**Background**

The parcel branch of a national postal service employs handlers who lift from floor level and from deep roll cages all shift. Sick leave for lower-back strain is high. The service will buy a passive back-support exoskeleton by open tender: worn over work clothes, it takes up effort as the wearer bends and returns it as he rises. The hall has no charging points to spare, so nothing on the wearer may need power. The first lot covers one middle body size.

**Goals**

- Peak support of 24.5 N m at each hip.
- No support torque while walking upright. The wearer sets the trunk lean at which support starts, at least from 15 to 45 degrees, and can switch support off at the hip.
- No more than 8 degrees of lost motion once support has engaged.
- Free hip movement of 100 degrees forward and 15 back; thighs 10 degrees outward and 5 inward; trunk 15 degrees to each side.
- Back length adjustable by at least 50 mm, in steps of 20 mm or less, without tools.

**Constraints**

- 500 units a year.
- Mass no more than 5 kg.
- At hip-joint level, no more than 110 mm beyond the body on each side when standing, because the aisles between cages are narrow.
- 150,000 bends in three years, indoors and on covered ramps, 0 to 35 °C, with dust and sweat.
- Cloth and pads must come off for washing with hand tools; wear parts must be replaceable in the depot's workshop.
- It is stored hanging from the depot's quick links: 4 mm wire, 16 mm clear inside.
- Factory cost no more than 1,800 euros.

The maker is a medium-sized orthopaedic equipment firm with its own metal, plastics and sewing shops, and regular suppliers for casting, forging, sheet work, moulding, printing, heat treatment, coating and standard parts.

## Design

**What one bend asks of each side**

Each hip must give 24.5 N m. The thigh is pushed 226 mm below the hip axis, so it takes 24.5 / 0.226 = 108 N. The vest pivot lies about 454 mm from the axis when worn: 54 N. With the back at its shortest setting that lever is about 418 mm, and the force 59 N.

Elastic straps down the back would be cheapest. Some 100 mm behind the joint, they would need 49 / 0.1 = 490 N, pulling the shoulders down towards the hips. I choose a frame that pushes on chest and thighs: two struts from a vest, a hip unit each side on a belt, and two thigh shells.

**Letting the legs walk**

A spring coupled all the time would push back with about 8 N m a side at 30 degrees of hip flexion. So each hip gets a clutch that senses the trunk leaning against the pelvis.

A friction face of 28 mm radius would need 24.5 / (0.15 × 0.028) = 5.8 kN to hold. A face ratchet needs only to be brought into mesh. Its 72 saw teeth limit the search for a tooth to 5 degrees; spline play adds about 0.6. The flanks are square, so load does not push the rings apart, and the 30 degree backs let the hip straighten past the engaged angle. Both rings are hardened 42CrMo4.

Magnets in a trigger ring, which stays with the belt, repel magnets in the sliding ring, which turns with the trunk. Turning a dial moves the trigger ring, and five clicks set the start at -5, 10, 25, 40 or 55 degrees of lean. The first holds support on while standing; the other four leave walking free. A switch ring swings three ramps under the sliding ring's tabs and keeps its teeth clear.

**A spring beside the thigh, not on the hip**

At its end force of 630 N and a rate of 4.75 N/mm, the spring holds 630² / (2 × 4750) = 42 J. A steel spiral on the hip axis, at 1200 MPa, needs about 36 cm³, or 280 g. Half filled with steel, it would be some 26 mm thick in place of an 8 mm lever, and would use up nearly all of the 110 mm, leaving no room for the longer hub that its bearings need. A steel coil beside the thigh, at 700 MPa, needs about 220 g.

A braided rubber cord weighs 60 g with its fork ends, and can bend round guides. I take one of 16 mm, 188 mm between pins, pulling 105 N at rest. It acts on a crank of 58 mm. After 95 degrees it pulls 477 N at an arm of 51.3 mm: 24.5 N m. Beyond that the arm shrinks while the force grows, so the torque stays nearly flat. The lever turns 140 degrees, more than the hip's whole 138, so the wearer never runs into its end.

**Spreading the knees**

The thigh rail hangs from the hip's carrier on a fore-and-aft pin, with metal stops 14 degrees outward and 10 inward. Left alone, the cord would pull across this hinge. Two acetal rollers, 10 mm below the pin, keep it in the lever's plane above them and let it follow the rail below. They stand on a pillar, and its neck takes their twist. As a strip of 12 × 6 mm, no thicker than the carrier's apron, the neck would see up to 210 MPa, against an endurance of about 250 over 150,000 bends, and a break would let the cord pull the thigh sideways. A rib makes it 12 mm square, which resists twist 3.4 times as well: 210 / 3.4 = 62 MPa.

The thigh's push acts about 81 mm inward of the carrier's bearings. That is 8.7 N m over their spacing of 12 mm, or roughly 0.8 kN each with the direct load. With the knees 10 degrees in, it rises to about 1.1 kN. The two 6902 bearings carry 2.2 kN static each. The trunk hub is tilted less while the back is straight, and runs on two 6802. A full side bend at peak support raises its tilt to about 14 N m over their spacing of 10 mm, or 1.4 kN a bearing. That is above the static rating of this light size, about 1.3 kN at best. They must stand 18 mm apart: 14 / 0.018 = 0.8 kN each, for 8 mm more width. That carries the outer one into the trigger ring, so ring, detent disc and dial have still to be laid out around it.

**Carrying the push up the back**

One stiff spine frame would block side bending. Two struts, each hinged on its hub, allow 20 degrees each way. They are drawn 7075 flat bar, 18 × 6 mm. At the upper bar's knee, with the back at its longest setting, 53 N over 264 mm gives 14 N m. Taken wholly flatwise, with the 4 mm screw hole deducted, that is 167 MPa. The hole's notch about doubles it to 330, past the endurance of some 250, so the bar must be 8 mm thick: 330 × 36 / 64 = 186 MPa. The connector's channel, 6.5 mm deep, and its lock have still to be fitted to that.

The joint between knuckle and foot link carries up to 23 N m. Two dowels 18 mm apart take 1.3 kN each. At 13 mm it would be 1.8 kN, with up to 240 MPa at the knuckle's holes, too near the endurance of about 250, and a break there would drop the support in mid-lift. So knuckle and link end in a round 27 mm wide, for 240 × 13 / 18 = 173 MPa. Five slots, 15 mm apart, give 60 mm of length adjustment under a hooked lock lever.

Spherical plain bearings of 6 mm bore at vest and thigh shell let the body find its own alignment. At the vest, a rolled 3 mm aluminium stay hooks the force round the chest, so no cloth lies between post and stay. A rolled pelvic plate spreads the hip unit's tilt over the belt.

**What 500 a year and 1,800 euros decide**

Hubs, carriers, levers, rails and knuckles are milled from 7075-T6. At 500 of each hand, casting tools would be spread thinly, and common casting alloys lack the strength. To save programs and fixtures, knuckle, lever and rail turn over for the other side.

The housings have large curved skins and justify moulds: PC-ABS, 2.2 mm walls, 3 degrees of draft. The thigh shell and connector are moulded too, each one pattern for both sides. Switch, lock lever and strap clip are laser-sintered PA12, which saves four moulds, since the switch is handed. Stays and plates are laser-cut and rolled; cloth is cut flat. Bearings, buckles, magnets, cord and fasteners are bought. There are no cables or hoses, and nothing needs power.

**Assembly, washing and repair**

Bearings and bushes go in first. Sliding ring, springs and switch enter the hub from its inner side, and the lid closes it. Carrier, lever, hub and dial stack on the hip axle under one M5 bolt. Then come rail, cord, rollers, thigh arm and housing, and last the belt, strut and vest.

To change the cord, the workshop opens the housing, unclips the rollers and presses out the cord's two pins. Hip, chest and back pads peel off hook-and-loop patches; the lumbar pad is sewn to the belt's back band and is washed with it. The vest cloth comes off each stay after three screws and the post's screw; four screws a side free the belt. A webbing neck loop, folded to 9 mm, hangs in the depot's link.

**Check against the brief**

- Peak support: not shown. At the first two clicks the sum gives just 24.5 N m a side, without friction or scatter. The last three clicks miss it, the middle one barely, as the hip's travel ends first: less the start and the lost motion, its 118 degrees leave 87, 72 and 57, for about 24, 21.5 and 17 N m. Does the buyer need the full 24.5 N m from these late starts too? A yes needs a stiffer cord, and new sums for all that it loads. The cord's scatter is to be tested, and its pull raised to cover it.
- Free walking and switching off: met by layout; magnet timing is to be tested. Start angle: open. The clicks, from -5 to 55 degrees, count from the pelvis, which tilts along; the trunk lean at each must be measured on wearers, and the magnets set to it.
- Lost motion: the mechanism takes 5.6 of the 8 degrees; what pads and cloth add has to be measured.
- Hip: met, 118 forward and 20 back. Thigh: met, 14 outward and 10 inward. Side bend: met as free movement, 20 each way; missed at peak support, where a full bend overloads the trunk hub's bearings.
- Back length: met, 60 mm in steps of 15.
- Width at the hip: met, 91 mm from the uncompressed pad's face to the dial's grip, or 99 with the longer hub. Higher up, a strut can lean out further in a side bend.
- Mass: met on paper. The budget is 4.0 kg; my tally of pieces is nearer 4.4. To be weighed.
- Washing: met, eight screws a side. Hanging: met, a 9 mm loop in 16 mm. Wear parts: met for the cord; how the depot gets the glued-in ball bearings out has to be worked out.
- 150,000 bends, with dust and sweat, at 0 to 35 °C: missed by the 6 mm upper bar; the rest is to be tested.
- Cost: not costed; hours and quotes must be summed against 1,800 euros before release. Turn-over parts, printed small parts, stock bar and the bought cord serve it.

Besides the trunk hub's bearings and the upper bar's thickness, these weak spots stay open. The left vest bearing can tilt 26 degrees in one corner of its range, past the 21 allowed at full load, though it carries a fraction of that load; its seat must be turned towards mid-range, or its contact there calculated. At full length, the upper bar ends only 14 mm beyond the connector's middle inner ledges, whose pressure and creep need a sum. The cord wears, and its force cannot be adjusted. The endurance test must set when it is changed, before it can snap on a lifting wearer.

To the buyer: the longer trunk hub and the thicker upper bar are not in the model that follows. The hub's bearings, that bar, and the cord's force and service life all hold up its release.

design.py (build123d, millimetres) builds the pieces and their assembly, and ends with product, the parts list, where each made piece names the folder of its shop programs. Its other words: bodies: what moves as one, the first standing still; joins: how the copies of a body hold; joints: a tree, each at 0 in the pose drawn; stops: copies that meet at the end of a range; followers: pushed along until they touch; springs: their two ends; order: each copy with the way it comes from, and how far; show: about six seconds of the product at work; stands: false if it is held, hung or bolted down; mounted: what a wall, door or bench holds; set: formed after fitting; slings: cloth or cord fast to two bodies; bends: pressed aside as the other moves; in_place: wound, tied or threaded where it sits; carries: the load of its use; yearly: how many are made in a year; spec: the ratings, loads, sizes and flows of such a product; tolerances: datums, sizes and fits that matter, by piece. Part 1 of 4:

FILE: design.py
import functools
import math

from build123d import *


LEFT, RIGHT = 1, -1
SIDES = {LEFT: "left", RIGHT: "right"}
SUB = Mode.SUBTRACT
DRAFT = 3  # of the housings, degrees
PRESS, TIGHT = 0.02, 0.07  # seats of bearings and pins in metal are so much under size; plastics grip by TIGHT
LEAD_IN, CLEARANCE = 0.3, {3: 3.4, 4: 4.5, 5: 5.5}  # chamfer of the seats; holes for screws, to ISO 273

UNIT_AT = {LEFT: (146, 2, 360), RIGHT: (146, 35, 396)}  # hip axis on the hub's outer face
UNIT_TOE, UNIT_SPLAY, UNIT_FLEX = {LEFT: 4, RIGHT: 7}, {LEFT: 10, RIGHT: 22}, {LEFT: 3, RIGHT: 9}
HUB_TURN = {LEFT: -10, RIGHT: -3}  # trunk hub against the thigh rail
UPRIGHT = -22  # the same on a wearer who stands, with the vest pivots 100 behind his hip axis
FOOT_LEAN = {LEFT: 38, RIGHT: 53}
BELT_ROLL = {LEFT: 98, RIGHT: 113}
VEST_TILT = {LEFT: (-4, 3, 1), RIGHT: (10, 3, -3)}  # vest on its balls
SHELL_TILT = {LEFT: (1, 1, -9), RIGHT: (8, 12, -11)}  # thigh shells on their balls

# ---- Hip unit: x rearward, y up the thigh rail, z outward along the hip axis.
MID = -24  # plane of lever, spring, rail and housing seam
BEARING_ID, BEARING_OD, BEARING_W, BEARING_INNER = 15, 24, 5, 17.9  # 6802 to ISO 15, in the trunk hub
THIGH_BEARING_OD, THIGH_BEARING_W, THIGH_BEARING_INNER = 28, 7, 19.2  # 6902 in the carrier: the thigh's tilt puts 0.8 kN on each, 1.1 with the knees in, of 2.2 kN static
CARRIER_BEARINGS, HUB_BEARINGS = (-39, -27), (-17, -7)  # their inner faces
SPACER_L = 5
AXLE_FOOT, AXLE_FLANGE_D, AXLE_FLANGE_T, AXLE_END, AXLE_BORE = -45, 42, 4.5, 2, 5.5
AXLE_CBORE_D, AXLE_CBORE, AXLE_PCD = 9.5, 7, 32
AXLE_STEP_D, END_FLOAT = 27, 0.25  # carrier and hub can't creep off their bearings by more
CLOCK_PIN_R, CLOCK_PIN_D, CLOCK_PIN_DEEP = 5.1, 2, 3.5  # clocks the detent disc on the axle
THRUST_D, THRUST_Z = 40, (-19.8, -18.5)  # flange that keeps the lever on its sleeve
WING_T, PLATE_T = 3, 3  # belt wing; pelvic plates and vest stays
BELT_SPACER_D, KEY_HOLE = 8, 10  # spacers carry the screws' load through the cloth; the hole lets the axle bolt out

HUB_Z, HUB_R, FAN_R, FAN_END = (-12.5, -2), 35, 49, 214  # floors of the recesses for lid and dial, rear radius, and the fan toward the front
HUB_FACES, HUB_EDGES, HUB_RIM, DIAL_RECESS, FAN_SEAM = (-15, 1), (1, 2), 1.4, 56, (1.6, 0.8)  # inner and outer face, and the radii of their edges; the seam's width and depth
BOSS_R, BOSS_PILOT, BOSS_END, SEAT_LIP_D = 15, -16.5, THRUST_Z[1] + END_FLOAT, 21.5
LOBE_AT, LOBE_W, LOBE_R, LOBE_END, LOBE_SCREW_R = (95, 215, 335), 8, 21.5, -14.5, 18.2  # splines for the sliding ring
LUG_Y, LUG_Z, LUG_R, LUG_W, LUG_GAP, LUG_FLOOR = 57, -7, 8, 34, 20, 44
LID_T, LID_BORE, LID_SCREW_R, LID_SCREW_AT, LID_THREAD = 2.5, 59, 38, 75, 6.5  # dark lid, flush with the hub's inner face; the switch ring rides on it
FAN_SCREWS = (131, 218)  # they pass through the fan into the lid
SWITCH_AT, SWITCH_THROW, SWITCH_HALF, SWITCH_R = 184, 24, 12, (33, 45)
KNOB_R, KNOB_HALF, KNOB_Z = (40, 44.4), 4.5, (-16, 2.6)
RIM_SLOT_AT, RIM_SLOT_Z, RIM_SLOT_DEEP, RIM_SLOT_D = 141, (-7.5, -5), 2, 25  # in the rim of the fan
# The switch is a ring with three ramps. They lift the sliding ring squarely by its three tabs, and hold its teeth 1.1 clear, 0.55 with all play and tolerance against it.
ROOM_R, LIFTER_IN, LIFTER_Z, LIFT_ARC, SLIP = 32.6, 29.6, (-12.4, -9.4, -7.2), (8, 19, 32), 0.25  # the ring's underside, top and lifts; a ramp's foot, crest and end, in degrees from its tab; SLIP: play of printed and moulded pieces

# The clutch is a greased face ratchet: it drives the lever as the hip bends, and overruns as it straightens.
RING_R, TOOTH_R, TEETH, TOOTH_GAP, TOOTH_H, CLUTCH_GAP = 29, 26.5, 72, 1.5, 0.6, 1.4
TOOTH_LAND, TOOTH_RAMP, TOOTH_LAG = 0.15, 30, 1  # flat on the tips; slope of the backs; degrees that the sliding teeth trail the fixed ones by
SLIDER_Z, FIXED_Z, FIXED_BORE = (-8.8, -4.5), (-20, -11.4), 46  # bodies of the two rings, without teeth
TABS, TAB_R, TAB_W, TAB_T, RING_PLAY = (20, 140, 260), 32.2, 8, 2.5, 0.1
GUIDE_R, GUIDE_END, GUIDE_ARC, GUIDE_PLAY = 16.6, -15.8, (22, 98), 0.04  # skirts between the lobes keep the ring square
MAGNET_D, MAGNET_T, MAGNET_R, MAGNET_AT = 6, 3, 19.5, (15, 135, 255)  # N42; the trigger magnets push the open ring with 5 to 16 N and the closed one with 2.5 to 5, against 0.6 and 1.2 N of springs
MAGNET_SEAT, MAGNET_HOLE = 0.8, 7  # they stand out of the steel ring, through the hub's web
RETURN_AT, RETURN_D, RETURN_WIRE, RETURN_DEEP = (55, 175, 295), 4, 0.25, 2.5  # springs that open the clutch
RETAINER_D, RETAINER_T = 44.6, 1.5
RING_SCREW_R, RING_SCREWS, RING_DOWELS, DOWEL_DEEP = 26, (45, 135, 225, 315), (0, 180), 4

DIAL_D, DIAL_Z, DIAL_WALL, DIAL_DRAFT = 54, (-1.5, 22), 2.2, 4
GRIP_W, GRIP_Y, GRIP_H, POINTER = 17, (-11, 22), 5, (1.6, -3, 17, 0.3)  # pointer: width, from, to, depth
DIAL_BOSSES, DIAL_BOSS_D, DIAL_THROW, DIAL_CLICK = (30, 150, 270), 6, 30, 15
TRIGGER_T, TRIGGER_D, TRIGGER_BORE = 4, 48.6, 20
# The dial's five clicks close the clutch at -5, 10, 25, 40 and 55 degrees of trunk lean. The first is the static mode, for resting in the vest; the others leave the legs free to walk.
LEAN_TO_ENGAGE, MAGNET_LEAD, MAGNET_PITCH = 25, 9, 22  # with the dial in the middle; it closes so far ahead of the first magnet of a pair
TRIGGER_MAGNETS = [a - 90 + UPRIGHT + LEAN_TO_ENGAGE + MAGNET_LEAD + k * MAGNET_PITCH for a in MAGNET_AT for k in (0, 1)]
DISC_D, DISC_Z, DISC_TOP, STOP_PIN_R, STOP_PIN_D = 32, (2.7, 8), 13, 13, 3  # detent disc
BALL_D, BALL_SINK, CLICK_RAMP, CLICK_R, CLICK_D, CLICK_WIRE, CLICK_L = 3, 0.8, 35, 13.5, 2.8, 0.35, 4  # ball detents
DIAL_BALLS, DIAL_SPRING = (90, 210, 330), (2.8, 0.5, 9)  # three hold 0.45 N m against the magnets' 0.19; spring: outside, wire, length

LEVER_T, LEVER_R, LEVER_L, LEVER_ROOT, LEVER_TIP, LEVER_REST = 8, 30.5, 58, 8.5, 6.5, 20  # the arm's half widths; LEVER_REST: degrees behind the rail
SLEEVE_D, SLEEVE_PLAY, SLEEVE_END, LEVER_BORE, LEVER_FLANGE = 32, 0.14, -20.2, 34, 40  # SLEEVE_PLAY: in the bush once that is pressed in
# The spring is an expander: a braided rubber cord that pulls 105 N at rest and 4.75 N more a millimetre. The pair gives 23, 36, 46 and 49 N m after 40, 60, 80 and 100 degrees.
# From 118 degrees on it winds onto the lever's rim, and the pair stays between 43 and 49 N m; it ends at 630 N.
CORD_D, FERRULE_D, FERRULE_L, CLEVIS_W, CLEVIS_GAP, CLEVIS_DEEP = 16, 16.4, 15, 16, 8.4, (9, 22)  # its fork ends; the upper one is long, so that the ferrule clears the lever
ANCHOR_EYE, SPRING_THROW = (40, -241), 140  # on the rail's toe; degrees, more than the hip's whole range, wherever the clutch has closed
CARRIER_Z, CARRIER_R, CARRIER_LIP_D, BLOCK_FOOT = (-40, -29.1), 20, 25.5, -42
DRUM_R, DRUM_Z, DRUM_ARC = (31.5, 33.5), (-31, -15.5), (96, 268)  # the carrier's wall shuts lever and clutch in, but for the arm's way at the rear
# Two rollers on the carrier lead the expander across the abduction axis. It pulls in the lever's plane above them and in the rail's below, and turns that hinge with 1.4 N m at most.
ROLLER_Y, ROLLER_GAP, ROLLER_D, ROLLER_BORE, ROLLER_L, ROLLER_PLAY = -60, 16.8, 10, 6.1, 48, 0.15
PILLAR_X, PILLAR_W, PILLAR_H, APRON_TOP, APRON_HEM = (66, 78), 12, 38, -34, -51.5  # their pins stand in a pillar, on an apron that bears its twist and closes the housing's inner side
PILLAR_NECK = (-40, -28)  # y and z to which a rib on the apron backs the pillar: its neck is 12 thick, twice the apron
APRON = [(-16, 0), (-16, BLOCK_FOOT), (9, BLOCK_FOOT, 3.2), (14, APRON_HEM, 3), (PILLAR_X[0], APRON_HEM, 3.2), *((x, ROLLER_Y - PILLAR_W / 2, 2) for x in PILLAR_X), (PILLAR_X[1], -36, 20), (10, 12)]
BUFFER_D, BUFFER_L, BUFFER_SEAT = 6, 8, 5.6  # rubber end stops of the lever
ABDUCT_Y, TONGUE_X, TONGUE_R, PIN_D, BUSH_D, BUSH_FLANGE = -50, (-11.4, 0.4), 7, 6, 8, 12
ABDUCTION, STOP_FACET, FORK_RELIEF = [-10, 14], (3, 6), 1.6  # at each end a facet of the tongue lands on the fork's floor, from and to so far off its middle
RAIL_X, RAIL_T, RAIL_END, FORK_X, FORK_GAP, FORK_FLOOR = (-17, 3), 12, -241, 6, 14, -59
RAIL_WINDOWS, RAIL_WINDOW_W = ((-94, -128), (-134, -168)), 10
TOE_ROOT, TOE_BEND, TOE_X = -216, 20, 29  # the toe leaves the rail, runs level, and is thinned for the expander's fork

WALL, SEAM, RIM_R = 2.2, 0.2, 3.3
HOUSING_SIDES = [(-20, -90, 200), (-25, -200, 100), (-30, -243, 7), (35, -255, 40), (59, -250, 20), (94, -190, 150), (115, -133, 150), (120, -69, 200)]
HOUSING_CORNER = (117, -9)
OUTER_TOP, INNER_BLANK = [HOUSING_CORNER, (38, 19, 6), (14, 6), (14, -43), (-20, -43)], [HOUSING_CORNER, (-20, HOUSING_CORNER[1]), *HOUSING_SIDES]
INNER_TOP = [(-50, -280), (140, -280), (140, 13), (88, -48), (83, -71, 6), (8, -71, 6), (3, -59), (-50, -61)]  # trims the inner half
# The outer side is crowned over the spring, which leans toward it as the thigh spreads.
CREST, ROOF, CREST_R = ((-2, -250, -3.5), (52, -97, 4)), ((-20, -97, -6), (120, -70, 1)), 150  # its line, a point of the slope on each side, and its radius
INNER_Z, INNER_FRONT_Z, INNER_RAMP = -44, -34, (5, 13)
INNER_TAPER = (-125, 3.3)  # from this y down, the inner side falls back by so many degrees to leave the thigh room
BULGE = ((-16, -57, 15), (38, -96, 2.6), (-17, -92, -6), (115, -10, 12))  # apex, the two feet of its front facet, rear corner
SCOOP_Y, SCOOP_R, SCOOP_Z, SCOOP_SLOPE, SCOOP_TILT = -2, 34.5, 18, 0.35, 10  # tilted, so that the hub's fan and lug pass under it with the thigh spread
NOTCH_TOP, NOTCH_LOW, NOTCH_LOW_Z = -55, -201, -14
VENT_FOOT, VENT_STEP, VENT_SLOPE = (48, -106), (2.2, -20), 0.62
VENTS = [(7, 55), (6, 51), (5, 48), (4, 43), (3.5, 28), (3, 12)]  # height and length
RAIL_BOSSES, REAR_BOSSES = [(-7, -85), (-7, -180)], [(106, -42), (91, -162), (58, -229)]
BOSS_D, PILOT_D, WELL_D = 6.4, 2.3, 6.2

# ---- Thigh arm and shell. A fold is (x, y, skew, angle, radius) of a flat piece's middle surface.
BAR_W, ARM_T, ARM_LIP, ARM_LIP_D = 18, 5, 1, 14.5  # the lip takes the thigh's push on the pivot's race
ARM_Y, ARM_L, ARM_EYE, ARM_HEAD, ARM_SCREWS = -226, 150, 11.5, 15, (-9, 9)
ARM_FOLDS = [(60, 0, 0, -50, 28), (118, 0, 0, -40, 28)]
PIVOT_ID, PIVOT_OD, PIVOT_BALL, PIVOT_B, PIVOT_C = 6, 16, 13, 9, 5  # GEG6 to ISO 12240-1
SHELL_R, SHELL_T, SHELL_H, SHELL_ARC, SHELL_CROWN, SHELL_RIM = 72, 2.6, 80, (-89, 80), -7.5, (2.5, 0.6)  # the rim's width and step
SHELL_TAPER, SHELL_DRAFT, SHELL_CORNERS = 4, 1.5, (11, 16)  # it grows taller toward the thigh's outer side, by so many degrees an edge
POCKET, POCKET_MOUTH = [(120, 14), (-19, 9.8, 32), (-58, -38), (120, -38)], 14  # side view, and where it is cut off
POCKET_HALF, POCKET_TAPER, POCKET_LEAN, POCKET_EDGE = 15, 20, 24, 3.6  # half its roof at the pivot; its flanks close toward the tail, and lean in, by so many degrees
POCKET_WALL, POCKET_FLOOR, POCKET_END = 2.4, -7, -14
STUD_AT, SLOT_AT, FIELD_FROM, FIELD_TO, FIELD_H, FIELD_DEEP = -78, 69.5, 22, 63, 64, 0.4  # degrees round the shell: the strap's stud and slot, and the sunk field behind the arm
STUD_D, STUD_HEAD, STUD_FOOT, STUD_NECK, STUD_H, STRAP_SLOT = 7, 16, 1.6, 5, 8.3, (7, 40)
CLIP_T, CLIP_L, CLIP_W, CLIP_BAR = 3, 40, 46, 34
CLIP_EYE, CLIP_BARB, CLIP_SLIT, CLIP_NOSE = 17, 0.3, (-6.5, 5.9, 1), (-11, 9)  # the keyhole's wide end; the slits' end, place and width
SHELL_POST_L, VEST_POST_L, POST_NECK, POST_D = 2.5, 21.5, 8, 10

# ---- Strut: x along it toward the vest, z outward.
BAR_T, BED_W = 6, 18.05  # drawn flat bar 18 x 6, h11; the flanks of its close beds carry the support torque, and the screws only hold it down
KNUCKLE_L, KNUCKLE_W, KNUCKLE_T, KNUCKLE_SLOT = 25, 17.8, 16, 8.1
HEEL, HEEL_R = 17, 3.2  # the slot's floor below the pin, and its round corners, where the cheeks flex at every lift; 4 is left over the foot pin's bore, as beside it
KEY_D, KEY_R, KEY_DISC, FOOT_HEAD, KNUCKLE_HEAD, KNUCKLE_WASHER = 4, 9, 27, 11, 22, (18, 6.4, 1.6)  # two dowels under the knuckle pin's head carry the support torque; KEY_DISC: the round ends of knuckle and link, 2.5 beyond the dowels' holes
LINK_ANGLE, LINK_L, LINK_W, LINK_T, LINK_TONGUE, LINK_SHOULDER, LINK_BAR = 37, 66, 22, 13, 8, 14, 22
LINK_FLOOR, LINK_SCREWS, STRUT_SCREWS = 1, (24, 36), (8, 20)  # from the bars' ends, at the foot and at the knee
CURVED_L, CURVED_FOLDS = 216, [(118, 0, 0, -66, 57)]
KNEE_ANGLE, KNEE_GAP, KNEE_L, KNEE_T, KNEE_RIM = 70, 7, 34, 4, 5
PIVOT_X, PIVOT_Z, UPPER_END = 276, -7, -58  # vest pivot from the knee; the bar's end from that pivot
LOCK_SLOTS, LOCK_PITCH, LOCK_SLOT, LOCK_W, LOCK_CORNER = (-3, -2, -1, 0, 1), 15, (-151, -142.6), 6, 2.6
LOCK_LIP, LOCK_RELIEF, LOCK_HOOK = 1.5, 1.6, 1  # each slot ends in a lip so thick and so long; the tooth reaches so far under it
LENGTH_STOP = -121.3
CONNECTOR_W, CHANNEL_PLAY = 27, 0.25
STAKES, STAKE_R, STAKE_HALF, STAKE_H = (45, 135, 225, 315), (7.2, 9.6), 15, 0.8  # lugs, staked hot over the pivot's race
CONNECTOR_SIDE = [(19, -4), (15, -14), (-10, -13), (-42, -8), (-146, -9), (-154, -6), (-154, 8), (-142, 24), (-124, 25), (-95, 11), (8, 20), (18, 11)]
OUTER_BRIDGES, INNER_BRIDGES = [(-138, -104), (-86, -76), (-64, -60), (-50, -46), (-36, -32)], [(-154, -139.05), (-103, -87), (-73.55, -68)]
STOP_WAY = 6.5  # the stop screw's head passes through the middle inner bridge, whose two ledges the fully drawn bar still overruns by 14
BRIDGE_T, CHANNEL_END = 3.5, -12.5
CHEEK_RECESS, TOP_RECESS = [(-146, -3), (-148, 10), (-139, 20), (-125, 20), (-117, 10), (-119, -3)], [(8, 3), (5, 13), (-24, 10), (-24, 7)]
LOCK_PIVOT, LOCK_D, LOCK_THROW, LOCK_LEVER_W, LOCK_SPRING_X, LOCK_SPRING = (-131, 14), 4, 15, 17.8, -111, (6, 0.6, 12)  # spring: outside, wire, length

# ---- Vest, belt and straps: flat patterns, and the folds in which each side hangs. z is outward.
WEB_W, WEB_T, BAR_D = 25, 1.5, 3  # webbing, and the bars of its buckles and rings
VEST_T, FACING_T, FLAP_T, CHEST_T, BAND_T = 5, 1, 3, 3, 2
BACK_POST, POST_HOLE, BACK_SCREWS = (0, -16), 11, [(-22, -10), (-48, -4)]
PLATE_WASHER, PINCH = (12, 4.3, 1), 1  # under the screws' heads; it sinks so far into the padded cloth
STRAP_W, STRAP_L, STRAP_KINK, STRAP_ANGLE, STRAP_HEM = 62, 206, (73, -34), 37, -72  # shoulder strap: x upward, y toward the arm
YOKE_SEAM, YOKE_ENDS = -60, (-44, 68)  # the yoke is as thick as the straps, and is sewn to them edge to edge
STRAP_BACK = [(-20, 24, 60), (STRAP_HEM, 28, 6), (STRAP_HEM, -32, 10), (YOKE_ENDS[0] - 6, -42, 16), *((x, YOKE_SEAM) for x in YOKE_ENDS)]
STRAP_BARE = [(x, YOKE_SEAM + y) for x, way in zip(YOKE_ENDS, (1, -1)) for y in (way, -way)]  # its binding ends where the yoke's begin
STRAP_FOLDS = {LEFT: [(79, -29, 1, -44, 20), (105, -10, 22, -81, 12), (167, 38, 52, -7, 80)], RIGHT: [(124, 6, 9, -148, 14), (169, 40, 50, -8, 100)]}
FACING, WEBBING_FROM, LADDER_AT = (28, 208, -29, 23), 28, (184, -4)
# The underarm hoop is a stay of rolled aluminium. It hooks the strut's 54 N round the chest with 110 MPa at most. Its tongue lies in a pocket of the chest wing; with three screws out, all cloth comes off it for washing.
STAY = [(-12, 28, 10), (60, 26, 80), (147, 12, 80), (203, -48, 80), (244, -115, 70), (189, -210, 40), (145, -264, 14), (117, -242, 14), (163, -181, 40), (190, -111, 40), (159, -67, 50), (127, -40, 50), (60, -24, 80), (-12, 2, 10)]
STAY_FOLDS = [(104, 0, -50, -30, 50), (234, -50, -52, -37, 70), (241, -192, -120, -68, 44)]
CHEST_AT = (171, -208)  # origin of the chest wing on the stay: x toward the breastbone, y downward
CHEST_WING = [(85, -62, 6), (58, -94, 10), (12, -94, 12), (2, -56, 30), (-7, -28, 30), (-27, -8), (2, 18), (38, 12, 30), (64, 4, 8), (73, -31, 30)]
CHEST_SLOT = (36, -84, 5, 32)  # for the adjusting strap
WING_POCKET_AT, WING_POCKET, POCKET_STEPS, POCKET_SCREW, POCKET_TAPE = (25, -23.5, 52), (58, 42, 6), (20.4, 24.6), 14, -7  # it steps over the tongue so far from its middle
# The side flap is a sleeve: it passes round the back of the hoop, and its wing curls forward under the arm. x toward the arm, y downward.
FLAP, FLAP_FOLDS, FLAP_FLARE, FLAP_SEAM = [(84, 13, 17), (83, 52, 24), (52, 115, 30), (-9, 155, 20), (-55, 173, 12), (-100, 135, 30), (-128, 88, 30), (-128, 14, 9), (-70, 96, 12), (-40, 96, 14), (-5, 62, 20), (24, 53, 20)], [(-52, 0, 0, -168, 9), (30, 0, 0, -45, 22)], -2, -64
YOKE_L, YOKE_SLANT, YOKE_FOLDS = 202.5, 11, [(8, 0, -11, -22.5, 26), (80.5, 0, 32, -25.5, 60), (160, 0, -12, -58, 26)]
YOKE_ARCH, YOKE_NECK = (83, -39, 80), (27, 50, 24)  # corners of its lower and upper edge
LOOP_APEX, LOOP_TURN, LOOP_W, LINK_WIRE, LINK_SIZE = (14, 26, 993), 16, (9, 18), 4, (20, 54)  # the loop's webbing is folded to half its width over the link
LOOP_R = (LINK_WIRE + WEB_T) / 2
LOOP_AT, LOOP_LAP, LOOP_LEGS = (62, 53, 70, 30), 20, (16, 24)  # where it leaves the yoke, how steeply, and how far it lifts off it; its legs' slopes at the link
ADJUSTER_L, ADJUSTER_LAP, ADJUSTER_SLACK = 496, 16, 7
ADJUSTER_RISE = {LEFT: ((15, 9, 9), 86, -28, 42), RIGHT: ((22, 0, 7), 12, -8, 0)}  # from the slot: where it rises over the wing's edge, its tilt, twist and skew
ADJUSTER_HANG = {LEFT: ((63, -104, 690), 4.5, 16), RIGHT: ((87, -110, 735), 0, -12)}  # where the free end begins to hang straight, its lean, and the way it faces
LADDER_PITCH, TAB_L, HOOK_BARB = 12, 17, 0.7
CHEST_BUCKLE_AT, HOOK_SWING, CHEST_STRAP = (75, -18, 13), 117, (-103, 66)
CHEST_STRAP_FOLDS = [(-32.5, 0, -12, -14.5, 20), (-14, 0, 8, -155.5, 7)], [(34, 0, 45, 150, 6)]

BELT_WING = [(-170, -92, 20), (124, -92, 18), (124, -44, 26), (60, 8, 90), (15, 37, 50), (-94, 37, 80), (-170, 11, 26)]  # x toward the closure, y down the hip
BELT_FOLDS = [(-86, 0, 0, -46, 130), (55, 0, 0, -36, 85)]
WING_FOLDS = {LEFT: [*BELT_FOLDS, (105, 0, 0, -52, 30)], RIGHT: BELT_FOLDS}
# The pelvic plate is rolled to the hip, and fills the wing: the hip unit's tilt of 6.6 N m presses its rim into the pad with under 30 kPa.
PELVIC_PLATE, PLATE_WINDOW = [(-128, -78, 20), (90, -78, 14), (90, -46, 14), (48, 2, 50), (14, 28, 30), (-90, 28, 40), (-128, 12, 14)], (-70, -26, 62, 82)  # the window's middle, height and length
BAND_AT, BAND_L, BAND_W, BAND_TAPER = (-156, -56, 5.5), 245, (70, 120), 56
BAND_FOLDS = [(31, 0, -19.5, -38, 14), (BAND_L / 2, 0, 0, -55, 130), (210.5, 0, -17, -30.5, 14)]
BAND_FACING = [(BAND_L / 2 + x, y, 6) for x, y in ((-56, 12), (-56, -12), (-34, -42), (34, -42), (56, -12), (56, 12), (34, 42), (-34, 42))]  # stiffens the band behind the lumbar pad
CLOSURE_AT, CLOSURE_W, CLOSURE = (104, -63, 19.5), 38, (-184.5, 195)  # its tail lets the belt out to 1140 round the hips
BUCKLE_AT, BUCKLE_W, BUCKLE_Z, BUCKLE_WALL, SOCKET, BUCKLE_CATCH, BELT_BAR = (58, -71), 31, (-3, 5), 1.4, (4.5, 29), 23, 37  # side-release buckle on the left wing; x from its fixed bar
BUCKLE_SWING = 7
CLOSURE_FOLDS = [(-156.5, 0, -24.5, 23, 14), (-117.5, 0, -4.5, -161.5, 18), (-60, 0, 0.5, 157.5, 8), (-20, 0, -10.5, -104, 14)], [(24, 0, 0.5, -63, 8), (49.5, 0, -10, 199.5, 9), (85.5, 0, -28, -41, 30), (121, 0, -10, 53, 30)]
# Thigh strap: loop-faced elastic from the clip to the shell's slot, where it doubles back onto its hook tape. As set it goes round 520; it adjusts from 400 to 590, and stretches to 650.
THIGH_STRAP_L, THIGH_STRAP_W, DOUBLED, CLIP_TURN = 330, 38, 148, {LEFT: -110.5, RIGHT: -81.5}
THIGH_STRAP_FOLDS = {LEFT: [(67.5, 0, 30.5, -64.5, 16), (106.5, 0, -22.5, -47, 14), (149, 0, -46.5, -101, 16), (237.5, 0, 52.5, 116, 10), (281.5, 0, 48, -164, 5), (317.5, 0, 23, -47.5, 3)],
                     RIGHT: [(95.5, 0, -4, -59.5, 16), (119, 0, -13.5, -74.5, 14), (149, 0, -39.5, -27.5, 16), (257.5, 0, 52.5, 110, 10), (305, 0, 2.5, -57, 5), (318.5, 0, 17, -109.5, 3)]}

# Pads: a mesh cover and a knit backing, sewn together round a foam core. The seam pinches the foam's edge, which is left out
MESH_T, FOAM_T, PAD_BACK, PAD_BACK_EDGE = 0.4, 12, 4, 10  # the backing stands so far behind the seam, from so far inside it
PAD_FRONT, CUSHION_ROWS = FOAM_T + 2 * MESH_T - PAD_BACK, 40
# Each pad's outline, in the flat of the piece that it lies on, and how far in its cover rounds off.
HIP_PAD = [(-170, 19, 30), (-96, 72, 70), (-14, 72, 70), (56, 2, 120), (121, -38, 26), (121, -98, 24), (-170, -100, 30)], 20
CHEST_PAD, CHEST_PAD_FOLDS = ([(-78, -32, 16), (-42, -56, 40), (2, -116, 19), (50, -97, 35), (72, -66, 25), (72, 14, 20), (5, 14, 65), (-78, 2, 24)], 14), [(-34, 0, 0, -26, 60)]
BACK_PAD = [(-76, -20, 16), (56, -24, 22), (56, 24, 22), (-76, 20, 16)], 12
BINDING_GAP, BINDING_PROUD, BINDING_STEPS = 0.5, 0.5, 24  # between a binding's ends; over the faces of the piece that it edges; sections in a length of it
HOOK_TAPE, HIP_TAPES, BACK_TAPE = (26, 34, 3), [(12, -50), (-145, -40)], (28, BACK_POST[1])  # patches from which the pads peel off for washing; they lie in windows of the plates, or beside them
LUMBAR_PAD, LUMBAR_T, LUMBAR_H, LUMBAR_EDGE = (140, 116, 24), 5, 11, 15  # length, height and corner; its foam as the stitches press it, and its cushions
QUILT, QUILT_ROWS = ((-35, 0, 35), (-19, 19)), 14  # the rows of stitches across and along it; sections from one to the next


# ---------------------------------------------------------------- sketches and solids that many pieces use

def polar(r, angle):
    return r * math.cos(math.radians(angle)), r * math.sin(math.radians(angle))


def pattern(corners):
    """A flat outline through (x, y) or (x, y, corner radius)."""
    turning = sum(a[0] * b[1] - a[1] * b[0] for a, b in zip(corners, [*corners[1:], corners[0]]))
    with BuildSketch(mode=Mode.PRIVATE) as flat:
        Polygon(*[c[:2] for c in corners][::1 if turning > 0 else -1], align=None)
        for x, y, radius in (c for c in corners if len(c) > 2):
            fillet(flat.vertices().sort_by_distance((x, y, 0))[0], radius)
    return flat.sketch.face()


def panel(x0, x1, y0, y1, *radius):
    return pattern([(x0, y0, *radius), (x1, y0, *radius), (x1, y1, *radius), (x0, y1, *radius)])


def sector(r0, r1, a0, a1, radius=0):
    """Part of a ring, with its corners rounded."""
    with BuildSketch(mode=Mode.PRIVATE) as flat:
        with BuildLine():
            inner, outer = CenterArc((0, 0), r0, a0, a1 - a0), CenterArc((0, 0), r1, a0, a1 - a0)
            Line(inner @ 0, outer @ 0)
            Line(inner @ 1, outer @ 1)
        make_face()
        if radius:
            fillet(flat.vertices(), radius)
    face = flat.sketch.face()
    return face if face.normal_at().Z > 0 else -face


def prism(face, z0, z1, draft=0, on=Plane.XY):
    """The face drawn from z0 to z1; with draft it narrows toward z1."""
    face = Pos(0, 0, z0) * (face if z1 > z0 else -face)
    return on.location * (Solid.extrude_taper(face, (0, 0, z1 - z0), draft) if draft else Solid.extrude(face, (0, 0, z1 - z0)))


def turned(profile):
    """A solid of revolution about z through (radius, z)."""
    return Solid.revolve(Face(Wire.make_polygon([(r, 0, z) for r, z in profile])), 360, Axis.Z)


def rod(d, z0, z1, at=(0, 0), draft=0, on=Plane.XY):
    return on.location * Pos(*at) * turned([(0, z0), (d / 2, z0), (d / 2 - abs(z1 - z0) * math.tan(math.radians(draft)), z1), (0, z1)])


def sunk_head(m):
    return 2.24 * m + 0.1


def sunk(m, z0, z1, at=(0, 0), on=Plane.XY):
    """Clearance hole for an ISO 10642 screw whose head lies flush at z0."""
    head, hole = sunk_head(m) / 2, CLEARANCE[m] / 2
    return on.location * Pos(*at) * turned([(0, z0), (head, z0), (hole, z0 + math.copysign(head - hole, z1 - z0)), (hole, z1), (0, z1)])


def seat(d, z0, z1, at=(0, 0), on=Plane.XY):
    """A bore with a lead-in at z0."""
    return on.location * Pos(*at) * turned([(0, z0), (d / 2 + LEAD_IN, z0), (d / 2, z0 + math.copysign(LEAD_IN, z1 - z0)), (d / 2, z1), (0, z1)])


def tube(outer, inner, length):
    with BuildPart() as part:
        with BuildSketch():
            Circle(outer / 2)
            Circle(inner / 2, mode=SUB)
        extrude(amount=length)
    return part.part


def revolved(profile):
    with BuildPart() as part:
        with BuildSketch(Plane.XZ):
            Polygon(*profile, align=None)
        revolve(axis=Axis.Z)
    return part.part


def rolled(fold, u=1000):
    """Where the flat comes to lie at u past the fold's middle line."""
    x, y, skew, angle, radius = fold
    line, width, r = Pos(x, y) * Rot(0, 0, skew), math.radians(abs(angle)) * radius, math.copysign(radius, angle)
    u = min(max(u + width / 2, 0), width)
    return line * Pos(-width / 2, 0, r) * Rot(0, -math.degrees(u / r), 0) * Pos(width / 2 - u, 0, -r) * line.inverse()


def lying(folds, x, y=0, z=0):
    """The frame of the flat's point (x, y) once it is folded."""
    place = Location()
    for fold in folds:
        u = ((Pos(*fold[:2]) * Rot(0, 0, fold[2])).inverse() * Pos(x, y)).position.X
        place *= rolled(fold, u)
        if u < math.radians(abs(fold[3])) * fold[4] / 2:
            break
    return place * Pos(x, y, z)


def across(edge, u):
    """The y at which a flat edge crosses x = u."""
    a, b = (0, 1) if (edge @ 0).X < (edge @ 1).X else (1, 0)
    for _ in range(32):
        a, b = ((a + b) / 2, b) if (edge @ ((a + b) / 2)).X < u else (a, (a + b) / 2)
    return (edge @ a).Y


def folded(face, folds, low, high):
    """A flat outline rolled over its folds, one after the other; it lies from low to high above their surface."""
    rest, place, solids = [face], Location(), []
    for fold in folds:
        line, half = Pos(*fold[:2]) * Rot(0, 0, fold[2]), math.radians(abs(fold[3])) * fold[4] / 2
        bands = [line * Pos((a + b) / 2, 0) * Face.make_rect(b - a, 4000) for a, b in ((-2000, -half), (-half, half), (half, 2000))]
        before, zone, rest = ([part for f in rest for part in (f & band or Compound([])).faces()] for band in bands)
        solids += [place * prism(f, low, high) for f in before]
        for edges in ((line.inverse() * f).edges() for f in zone):
            stations = sorted({round((e @ t).X, 7) for e in edges for t in (0, 1)})
            for a, b in ((a, b) for a, b in zip(stations, stations[1:]) if b - a > 1e-5):
                rims = sorted((e for e in edges if ((e @ 0).X - (a + b) / 2) * ((e @ 1).X - (a + b) / 2) < 0), key=lambda e: across(e, (a + b) / 2))
                steps = 4 + round(abs(fold[3]) * (b - a) / half / 30)
                for near, far in zip(rims[::2], rims[1::2]):
                    rungs = [(u := a + (b - a) * k / steps, v := across(near, u), max(across(far, u), v + 0.02)) for k in range(steps + 1)]
                    solids.append(Solid.make_loft([place * rolled(fold, u) * line * Wire.make_polygon([(u, v, low), (u, w, low), (u, w, high), (u, v, high)]) for u, v, w in rungs]))
        place *= rolled(fold)
    solids += [place * prism(f, low, high) for f in rest]
    return solids[0].fuse(*solids[1:], glue=True, tol=1e-4) if len(solids) > 1 else solids[0]


def handed(part, s):
    return part if s == LEFT else mirror(part, Plane.YZ)


def spot(place, *point):
    return tuple((place * Pos(*point)).position)


# ---------------------------------------------------------------- hip unit

AXLE = [(AXLE_CBORE_D / 2, AXLE_FOOT), (AXLE_FLANGE_D / 2 - 0.5, AXLE_FOOT), (AXLE_FLANGE_D / 2, AXLE_FOOT + 0.5), (AXLE_FLANGE_D / 2, AXLE_FOOT + AXLE_FLANGE_T - 0.5),
        (AXLE_FLANGE_D / 2 - 0.5, AXLE_FOOT + AXLE_FLANGE_T), (AXLE_STEP_D / 2, AXLE_FOOT + AXLE_FLANGE_T), (AXLE_STEP_D / 2, CARRIER_Z[0] - END_FLOAT),
        (BEARING_INNER / 2, CARRIER_Z[0] - END_FLOAT), (BEARING_INNER / 2, CARRIER_BEARINGS[0]), (BEARING_ID / 2, CARRIER_BEARINGS[0]),
        (BEARING_ID / 2, AXLE_END - 0.5), (BEARING_ID / 2 - 0.5, AXLE_END), (AXLE_BORE / 2, AXLE_END), (AXLE_BORE / 2, AXLE_FOOT + AXLE_CBORE), (AXLE_CBORE_D / 2, AXLE_FOOT + AXLE_CBORE)]
AXLE_SCREWS = [polar(AXLE_PCD / 2, a) for a in (45, 135, 225, 315)]
SLIDE_BORE = BEARING_ID + 0.1  # spacers and disc slide onto the axle


def make_hip_axle():
    with BuildPart() as axle:
        add(revolved(AXLE))
        add([rod(4, AXLE_FOOT, AXLE_FOOT + AXLE_FLANGE_T, at) for at in AXLE_SCREWS], mode=SUB)
        add(rod(CLOCK_PIN_D - PRESS, AXLE_END, AXLE_END - CLOCK_PIN_DEEP - 1, (0, CLOCK_PIN_R)), mode=SUB)
    return axle.part


def make_inner_spacer():
    return tube(BEARING_INNER, SLIDE_BORE, SPACER_L)


def make_outer_spacer():
    return tube(BEARING_OD - 0.1, SEAT_LIP_D, SPACER_L)


def make_carrier_spacer():
    return tube(THIGH_BEARING_OD - 0.1, CARRIER_LIP_D, SPACER_L)


THRUST = [(SLIDE_BORE / 2, CARRIER_BEARINGS[1] + THIGH_BEARING_W), (BEARING_INNER / 2, CARRIER_BEARINGS[1] + THIGH_BEARING_W), (BEARING_INNER / 2, THRUST_Z[0]), (THRUST_D / 2, THRUST_Z[0]),
          (THRUST_D / 2, THRUST_Z[1]), (BEARING_INNER / 2, THRUST_Z[1]), (BEARING_INNER / 2, HUB_BEARINGS[0]), (SLIDE_BORE / 2, HUB_BEARINGS[0])]


def make_thrust_spacer():
    return revolved(THRUST)


def make_belt_spacer():
    return tube(BELT_SPACER_D, CLEARANCE[4], WING_T)


def hub_outline():
    with BuildSketch(mode=Mode.PRIVATE) as flat:
        with BuildLine():
            start = math.degrees(math.acos(-LUG_W / 2 / FAN_R))
            fan = CenterArc((0, 0), FAN_R, start, FAN_END - start)
            belly = FAN_END + math.degrees(math.acos(HUB_R / FAN_R))
            rear = CenterArc((0, 0), HUB_R, belly, 400 - belly)
            Line(fan @ 1, rear @ 0)
            Polyline(rear @ 1, (LUG_W / 2, HUB_R), (LUG_W / 2, 2 * LUG_Y), (-LUG_W / 2, 2 * LUG_Y), fan @ 0)
        make_face()
        for corner, radius in ((polar(FAN_R, FAN_END), 8), (polar(HUB_R, 40), 20), ((LUG_W / 2, HUB_R), 6), (polar(FAN_R, start), 3.2)):
            fillet(flat.vertices().sort_by_distance((*corner, 0))[0], radius)
    face = flat.sketch.face()
    return face if face.normal_at().Z > 0 else -face


def splines(play=0, bore_play=0):
    """The hub's boss with its three lobes, or with play the sliding ring's bore."""
    with BuildSketch(mode=Mode.PRIVATE) as flat:
        Circle(BOSS_R + bore_play)
        for a in LOBE_AT:
            add(Rot(0, 0, a) * panel(0, LOBE_R + play, -LOBE_W / 2 - play, LOBE_W / 2 + play))
        fillet(flat.vertices().filter_by(lambda v: math.hypot(v.X, v.Y) > LOBE_R), 1.6 + play)
        fillet(flat.vertices().filter_by(lambda v: math.hypot(v.X, v.Y) < BOSS_R + 1 and min(math.dist((v.X, v.Y), polar(BOSS_R, a)) for a in LOBE_AT) < LOBE_W), 1.8)
    return flat.sketch.face()


SWITCH_OFF = SWITCH_AT - SWITCH_THROW
CLICK_Z = (HUB_Z[0] + SLIDER_Z[1]) / 2
SWITCH_BALL_R = SWITCH_R[1] + BALL_SINK - BALL_D / 2
RIM_SLOT = polar(FAN_R + RIM_SLOT_D / 2 - RIM_SLOT_DEEP, RIM_SLOT_AT)
HUB_LUG = Plane.YZ.shift_origin((0, LUG_Y, LUG_Z))


def switch_click():
    """A shallow vee that draws the ball, and the switch with it, to the end of the track."""
    root = BALL_D / 2 + 0.1
    apex, (back, half) = SWITCH_BALL_R - 0.08 + root / math.cos(math.radians(CLICK_RAMP)), polar(4.5, 90 - CLICK_RAMP)
    return pattern([(apex, 0, root), (apex - back, half), (apex - back, -half)])


def knob_slot():
    return sector(KNOB_R[0] - SLIP, KNOB_R[1] + SLIP, SWITCH_OFF - KNOB_HALF - 1, SWITCH_AT + KNOB_HALF + 1, 1.6)


def fan_seam():
    return panel(-LUG_W / 2 - 2 - FAN_SEAM[0], -LUG_W / 2 - 2, 0, FAN_R)


def lid_recess(play=0):
    with BuildSketch(mode=Mode.PRIVATE) as flat:
        add(hub_outline())
        offset(amount=-HUB_RIM - play)
        add(panel(-FAN_R, FAN_R, LUG_FLOOR - HUB_RIM - play, 2 * LUG_Y), mode=SUB)
        fillet(flat.vertices().group_by(Axis.Y)[-1], 3.2)
    return flat.sketch.face()


@functools.cache
def make_trunk_hub(s=LEFT):
    with BuildPart() as hub:
        add(prism(hub_outline(), *HUB_FACES))
        for face, radius in zip((0, -1), HUB_EDGES):
            fillet(hub.faces().sort_by(Axis.Z)[face].edges().filter_by(lambda edge: edge.center().Y < 2 * LUG_Y - 1), radius)
        add(prism(panel(-LUG_W, LUG_W, LUG_Y, 3 * LUG_Y), -20, 10).cut(rod(2 * LUG_R, -LUG_W, LUG_W, on=HUB_LUG)), mode=SUB)
        add([rod(DIAL_RECESS, HUB_Z[1], HUB_FACES[1]), prism(lid_recess(), HUB_FACES[0], HUB_Z[0]), prism(fan_seam(), HUB_FACES[1] - FAN_SEAM[1], HUB_FACES[1])], mode=SUB)
        add(prism(panel(-LUG_GAP / 2, LUG_GAP / 2, LUG_FLOOR, LUG_Y + 20, 3.2), -20, 10), mode=SUB)
        add(rod(PIN_D, -LUG_W, LUG_W, on=HUB_LUG), mode=SUB)
        add(rod(2 * ROOM_R, HUB_Z[0], SLIDER_Z[1]), mode=SUB)  # room for the sliding ring and the switch
        add(prism(splines(), LOBE_END, SLIDER_Z[1]))
        add([rod(2 * BOSS_R, BOSS_PILOT, LOBE_END), rod(2 * BOSS_R - 1, BOSS_END, BOSS_PILOT)])
        add([rod(MAGNET_HOLE, *HUB_Z, polar(MAGNET_R, a)) for a in MAGNET_AT], mode=SUB)
        add([seat(BEARING_OD - PRESS, HUB_Z[1], HUB_BEARINGS[0]), rod(SEAT_LIP_D, BOSS_END, HUB_BEARINGS[0])], mode=SUB)
        add(prism(sector(RING_R, SWITCH_R[1], SWITCH_OFF - SWITCH_HALF, SWITCH_AT + SWITCH_HALF, 1.6), HUB_Z[0], SLIDER_Z[1]), mode=SUB)
        add(prism(knob_slot(), SLIDER_Z[1], HUB_FACES[1]), mode=SUB)
        add([prism(Rot(0, 0, a) * switch_click(), HUB_Z[0], SLIDER_Z[1]) for a in (SWITCH_AT, SWITCH_OFF)], mode=SUB)
        add(rod(3, HUB_Z[0], HUB_Z[0] + LID_THREAD, polar(LID_SCREW_R, LID_SCREW_AT)), mode=SUB)
        add([rod(3, LOBE_END, LOBE_END + 6, polar(LOBE_SCREW_R, a)) for a in LOBE_AT], mode=SUB)
        add([sunk(3, HUB_FACES[1], HUB_Z[0], polar(LID_SCREW_R, a)) for a in FAN_SCREWS], mode=SUB)
        add(rod(RIM_SLOT_D, *RIM_SLOT_Z, RIM_SLOT), mode=SUB)
    return handed(hub.part, s)


def lid_outline():
    with BuildSketch(mode=Mode.PRIVATE) as flat:
        add(lid_recess(SLIP))
        Circle(LID_BORE / 2, mode=SUB)
        add(knob_slot(), mode=SUB)
    return flat.sketch.face()


LID_Z = HUB_Z[0] - LID_T


def make_hub_lid(s=LEFT):
    with BuildPart() as lid:
        add(prism(lid_outline(), LID_Z, HUB_Z[0]))
        add([sunk(3, LID_Z, HUB_Z[0], polar(LID_SCREW_R, LID_SCREW_AT)), *(rod(3, LID_Z, HUB_Z[0], polar(LID_SCREW_R, a)) for a in FAN_SCREWS)], mode=SUB)
    return handed(lid.part, s)


def make_switch(s=LEFT):
    (low, top, lifted), (foot, crest, end), rim = LIFTER_Z, LIFT_ARC, ROOM_R - SLIP
    run = (LIFTER_IN + rim) / 2 * math.radians(crest - foot)
    lift = prism(sector(LIFTER_IN, rim, foot - crest - 2, end - crest), low, lifted).split(Plane((0, 0, lifted), z_dir=(0, top - lifted, run)), Keep.BOTTOM)
    with BuildPart() as switch:
        with BuildSketch(Plane.XY.offset(low)):
            Circle(rim)
            Circle(LIFTER_IN, mode=SUB)
            add(sector(LIFTER_IN + 1, SWITCH_R[0] + 3, SWITCH_AT - SWITCH_HALF + 2, SWITCH_AT + SWITCH_HALF - 2))
        extrude(amount=top - low)
        add([Rot(0, 0, a + crest) * lift for a in TABS])
        add(prism(sector(SWITCH_R[0], SWITCH_R[1] - SLIP, SWITCH_AT - SWITCH_HALF, SWITCH_AT + SWITCH_HALF, 1.8), low, SLIDER_Z[1] - SLIP))
        add(prism(sector(*KNOB_R, SWITCH_AT - KNOB_HALF, SWITCH_AT + KNOB_HALF, 1.2), *KNOB_Z))
        add(rod(BALL_D + 0.3, SWITCH_BALL_R - BALL_D / 2 - CLICK_L, FAN_R, (0, CLICK_Z), on=Plane.YZ.rotated((0, 0, SWITCH_AT))), mode=SUB)
    return handed(switch.part, s)


def face_teeth(root, tip, phase, back):
    """Saw teeth. The first one's square, radial flank stands at phase; its ramp lies to the side of back, and ends at the next gap, low enough that ramp meets ramp."""
    across_ramp, up_ramp = polar(1, 90 - TOOTH_RAMP)
    with BuildPart(mode=Mode.PRIVATE) as tooth:
        with BuildSketch(Plane.XY.offset(root)):
            Circle(RING_R)
            Circle(TOOTH_R, mode=SUB)
            add(panel(0, 2 * RING_R, 0, back * RING_R), mode=Mode.INTERSECT)
            add(Rot(0, 0, back * 360 / TEETH) * panel(0, 2 * RING_R, -back * TOOTH_GAP, -back * RING_R), mode=Mode.INTERSECT)
        extrude(amount=tip - root)
        split(bisect_by=Plane((0, back * TOOTH_LAND, tip), z_dir=(0, back * across_ramp, math.copysign(up_ramp, tip - root))), keep=Keep.BOTTOM)
    return [Rot(0, 0, phase + k * 360 / TEETH) * tooth.part for k in range(TEETH)]


SLIDING_TEETH, FIXED_TEETH = (SLIDER_Z[0], SLIDER_Z[0] - TOOTH_H, -TOOTH_LAG, -1), (FIXED_Z[1], FIXED_Z[1] + TOOTH_H, 0, 1)


@functools.cache
def make_sliding_ring(s=LEFT, stock=0):
    """Until it is hardened and ground, its bore has so much stock a side."""
    with BuildPart() as ring:
        add(rod(2 * RING_R, *SLIDER_Z))
        with BuildSketch(Plane.XY.offset(SLIDER_Z[1])) as flat:
            Circle(RING_R)
            for a in TABS:
                add(Rot(0, 0, a) * panel(20, TAB_R, -TAB_W / 2, TAB_W / 2, 1.6))
                fillet(flat.vertices().sort_by_distance((*polar(RING_R - 2, a), 0))[:2], 1.6)
        extrude(amount=-TAB_T)
        add(prism(splines(RING_PLAY, GUIDE_PLAY - stock), *SLIDER_Z), mode=SUB)
        add([prism(sector(BOSS_R + GUIDE_PLAY - stock, GUIDE_R, a + GUIDE_ARC[0], a + GUIDE_ARC[1], 0.5), GUIDE_END, SLIDER_Z[0]) for a in LOBE_AT])
        add([rod(MAGNET_D + 0.05, SLIDER_Z[1], SLIDER_Z[1] - MAGNET_SEAT, polar(MAGNET_R, a)) for a in MAGNET_AT], mode=SUB)
        add([rod(RETURN_D + 0.5, SLIDER_Z[0], SLIDER_Z[0] + RETURN_DEEP, polar(MAGNET_R, a)) for a in RETURN_AT], mode=SUB)
        add(face_teeth(*SLIDING_TEETH))
    return handed(ring.part, s)

@functools.cache
def make_fixed_ring(s=LEFT):
    with BuildPart() as ring:
        add(rod(2 * RING_R, *FIXED_Z))
        add(rod(FIXED_BORE, *FIXED_Z), mode=SUB)
        add([rod(3, FIXED_Z[0], FIXED_Z[0] + 5, polar(RING_SCREW_R, a)) for a in RING_SCREWS], mode=SUB)
        add([rod(3, FIXED_Z[0], FIXED_Z[0] + DOWEL_DEEP + 0.5, polar(RING_SCREW_R, a)) for a in RING_DOWELS], mode=SUB)
        add(face_teeth(*FIXED_TEETH))
    return handed(ring.part, s)


def make_spring_retainer():
    with BuildPart() as retainer:
        with BuildSketch():
            Circle(RETAINER_D / 2)
            Circle(GUIDE_R + 0.4, mode=SUB)
            with PolarLocations(LOBE_SCREW_R, len(LOBE_AT), start_angle=90):
                RectangleRounded(2 * (LOBE_SCREW_R - BOSS_R - 0.3), LOBE_W, 0.5)
                Circle(CLEARANCE[3] / 2, mode=SUB)
        extrude(amount=RETAINER_T)
    return retainer.part


DISC = [(SLIDE_BORE / 2, HUB_Z[1]), (BEARING_INNER / 2, HUB_Z[1]), (BEARING_INNER / 2, DIAL_Z[0]), (TRIGGER_BORE / 2 - 0.1, DIAL_Z[0]), (TRIGGER_BORE / 2 - 0.1, DISC_Z[0]), (DISC_D / 2, DISC_Z[0]),
        (DISC_D / 2, DISC_Z[1]), (7.5, DISC_Z[1]), (7.5, DISC_TOP), (2.5, DISC_TOP), (2.5, AXLE_END + 0.5), (SLIDE_BORE / 2, AXLE_END + 0.5)]
CLICKS = [polar(CLICK_R, ball + a) for ball in DIAL_BALLS for a in range(-DIAL_THROW, DIAL_THROW + 1, DIAL_CLICK)]
DIMPLE = BALL_D / math.sqrt(2) - BALL_D / 2 + BALL_SINK  # depth of a 90 degree cone in which the ball sinks so far


def make_detent_disc():
    with BuildPart() as disc:
        add(revolved(DISC))
        add([Pos(*at, DISC_Z[1]) * turned([(0, 0), (DIMPLE, 0), (0, -DIMPLE)]) for at in CLICKS], mode=SUB)
        add(rod(STOP_PIN_D - PRESS, *DISC_Z, (0, -STOP_PIN_R)), mode=SUB)
        add(rod(CLOCK_PIN_D + 0.1, AXLE_END + 0.5, AXLE_END + 3.5, (0, CLOCK_PIN_R)), mode=SUB)
    return disc.part


def trigger_pockets():
    low = DIAL_Z[0]
    magnets = [rod(MAGNET_D + 0.1, low, low + MAGNET_T, polar(MAGNET_R, 90 + s * (a - 90))) for a in TRIGGER_MAGNETS for s in SIDES]  # one set for the left side, one for the right
    return magnets + [rod(d, low, low + deep, polar(MAGNET_R, a)) for a in DIAL_BOSSES for d, deep in ((5.9, 2.5), (3.2, TRIGGER_T))]


def make_trigger_ring():
    low, high = DIAL_Z[0], DIAL_Z[0] + TRIGGER_T
    with BuildPart() as ring:
        add(rod(TRIGGER_D, low, high, draft=1))
        add(rod(TRIGGER_BORE + 0.14, high, low, draft=1), mode=SUB)
        with BuildSketch(Plane.XY.offset(high)):
            SlotArc(Edge.make_circle(STOP_PIN_R, start_angle=270 - DIAL_THROW + 0.5, end_angle=270 + DIAL_THROW - 0.5), STOP_PIN_D + 0.3)
        extrude(amount=-3, mode=SUB)
        add(trigger_pockets(), mode=SUB)
    return ring.part


def dial_body(wall=0.0):
    """The dial's skin, or with a wall the room inside it."""
    with BuildPart(mode=Mode.PRIVATE) as dial:
        add(rod(DIAL_D - 2 * wall, DIAL_Z[0], DIAL_Z[1] - wall, draft=DIAL_DRAFT))
        fillet(dial.edges().sort_by(Axis.Z)[-1], 3 - wall)
        grip = prism(panel(wall - GRIP_W / 2, GRIP_W / 2 - wall, GRIP_Y[0] + wall, GRIP_Y[1] - wall, GRIP_W / 2 - wall - 1), DIAL_Z[1] - wall - 0.5, DIAL_Z[1] + GRIP_H - wall, 15)
        add(grip.fillet(2.8 - wall, grip.faces().sort_by(Axis.Z)[-1].edges()))
    return dial.part


DIAL_BALL_Z = DISC_Z[1] + BALL_D / 2 - BALL_SINK


def make_dial():
    roof, foot = DIAL_Z[1] - 1, DIAL_Z[0] + TRIGGER_T
    with BuildPart() as dial:
        add(dial_body())
        add(dial_body(DIAL_WALL), mode=SUB)
        add(prism(panel(-POINTER[0] / 2, POINTER[0] / 2, *POINTER[1:3], 0.7), DIAL_Z[1] + GRIP_H, DIAL_Z[1] + GRIP_H - POINTER[3], 15), mode=SUB)
        add([rod(DIAL_BOSS_D + 0.4, roof, foot, polar(MAGNET_R, a), 0.6) for a in DIAL_BOSSES])
        add([rod(DIAL_BOSS_D + 0.4, roof + GRIP_H * (a == 90), DISC_Z[1] + 0.2, polar(CLICK_R, a), 0.6) for a in DIAL_BALLS])  # one stands under the grip
        add([rod(PILOT_D + 0.1, foot, foot + 12, polar(MAGNET_R, a), 0.5) for a in DIAL_BOSSES], mode=SUB)
        add([rod(BALL_D + 0.25, DISC_Z[1], DIAL_BALL_Z + BALL_D / 2 + DIAL_SPRING[2], polar(CLICK_R, a), 0.5) for a in DIAL_BALLS], mode=SUB)
    return dial.part


LEVER_Z = (MID - LEVER_T / 2, MID + LEVER_T / 2)
LEVER_ARM = [(-LEVER_ROOT, -20), (-LEVER_TIP, -LEVER_L), (LEVER_TIP, -LEVER_L), (LEVER_ROOT, -20)]


def make_spring_lever():
    """Alike on both faces: the right one is the left one turned over."""
    with BuildPart() as lever:
        with BuildSketch(Plane.XY.offset(LEVER_Z[0])) as flat:
            Circle(LEVER_R)
            add(pattern(LEVER_ARM))
            fillet(flat.vertices().filter_by(lambda v: abs(math.hypot(v.X, v.Y) - LEVER_R) < 0.01 and abs(v.Y) > LEVER_R / 2), 3.2)
            with Locations((0, -LEVER_L)):
                Circle(LEVER_TIP)
        extrude(amount=LEVER_T)
        for face in LEVER_Z:
            add([seat(LEVER_BORE, face, MID), seat(PIN_D - PRESS, face, MID, (0, -LEVER_L))], mode=SUB)
            add([sunk(3, face, MID, polar(RING_SCREW_R, a)) for a in RING_SCREWS], mode=SUB)
        add([rod(3 - PRESS, *LEVER_Z, polar(RING_SCREW_R, a)) for a in RING_DOWELS], mode=SUB)
    return lever.part


def bush(bore, outside, length, flange):
    """A flanged bush; its flange stands on z = 0."""
    return [(bore / 2, 1), (flange / 2, 1), (flange / 2, 0), (outside / 2, 0), (outside / 2, 1.5 - length), (outside / 2 - 0.3, 1 - length), (bore / 2, 1 - length)]


LEVER_BUSH = bush(SLEEVE_D + TIGHT, LEVER_BORE + TIGHT, LEVER_T + 1, LEVER_FLANGE)  # the press closes its bore to size; its flange is trapped between lever and carrier


def make_lever_bush():
    return revolved(LEVER_BUSH)


def beside(a, b, along, turn):
    """A buffer's frame against the lever's flank from a to b when the lever stands at turn: x along the flank, y toward it."""
    flank = Rot(0, 0, turn) * Edge.make_line(a, b)
    return Plane(flank @ along, flank % along, (0, 0, 1)).location * Pos(0, -BUFFER_D / 2)


REST_BUFFER, END_BUFFER = beside(*LEVER_ARM[:2], 0.43, LEVER_REST), beside(*LEVER_ARM[2:], 0.62, LEVER_REST + SPRING_THROW)
BUFFERS = [spot(REST_BUFFER, 0, 0)[:2], spot(END_BUFFER, 0, 0)[:2]]
ABDUCT = Plane.YZ.shift_origin((0, ABDUCT_Y, MID))
ROLLERS = [Pos(PILLAR_X[0], ROLLER_Y, MID + way * (ROLLER_GAP + ROLLER_D) / 2) * Rot(0, -90, 0) for way in (-1, 1)]  # on the pillar's face, z along the pins
PILLAR_T, PILLAR_Z = PILLAR_X[1] - PILLAR_X[0], (MID - PILLAR_H / 2, MID + PILLAR_H / 2)


def tongue_end():
    """Seen along the abduction pin, with the facets that stop the rail."""
    inward, outward = ([spot(Rot(0, 0, -angle), FORK_FLOOR - ABDUCT_Y, math.copysign(off, angle))[:2] for off in STOP_FACET] for angle in ABDUCTION)
    return (pattern([(0, inward[1][1]), *inward[::-1], *outward, (0, outward[1][1])]) & panel(-20, 0, -TONGUE_R, TONGUE_R)).face()


def on_disc(face, r, radius):
    """A face joined to a disc about the origin, with the corners between them rounded."""
    with BuildSketch(mode=Mode.PRIVATE) as flat:
        Circle(r)
        add(face)
        fillet(flat.vertices().filter_by(lambda v: abs(math.hypot(v.X, v.Y) - r) < 0.01 and face.distance_to(v) < 0.01), radius)
    return flat.sketch.face()


def drum_plan():
    """The drum, with a block for a buffer at each end of its wall."""
    grip, r = BUFFER_D / 4, DRUM_R[1]  # the seats close so far past the buffers' middles
    heel, front = Vector(spot(END_BUFFER, -5, -6)), APRON[1]
    start, end = math.degrees(math.atan2(heel.Y, heel.X) + math.acos(r / heel.length)), 360 - math.degrees(math.acos(front[0] / r))
    with BuildSketch(mode=Mode.PRIVATE) as flat:
        with BuildLine():
            wall = CenterArc((0, 0), r, start, end - start)
            Polyline(wall @ 1, front, (spot(REST_BUFFER, 5, grip)[0], BLOCK_FOOT), spot(REST_BUFFER, -15, grip), spot(END_BUFFER, 15, grip), spot(END_BUFFER, -5, grip), heel, wall @ 0)
        make_face()
        for corner in (heel, wall @ 1):
            fillet(flat.vertices().sort_by_distance(corner)[0], 6.2)
    face = flat.sketch.face()
    return face if face.normal_at().Z > 0 else -face
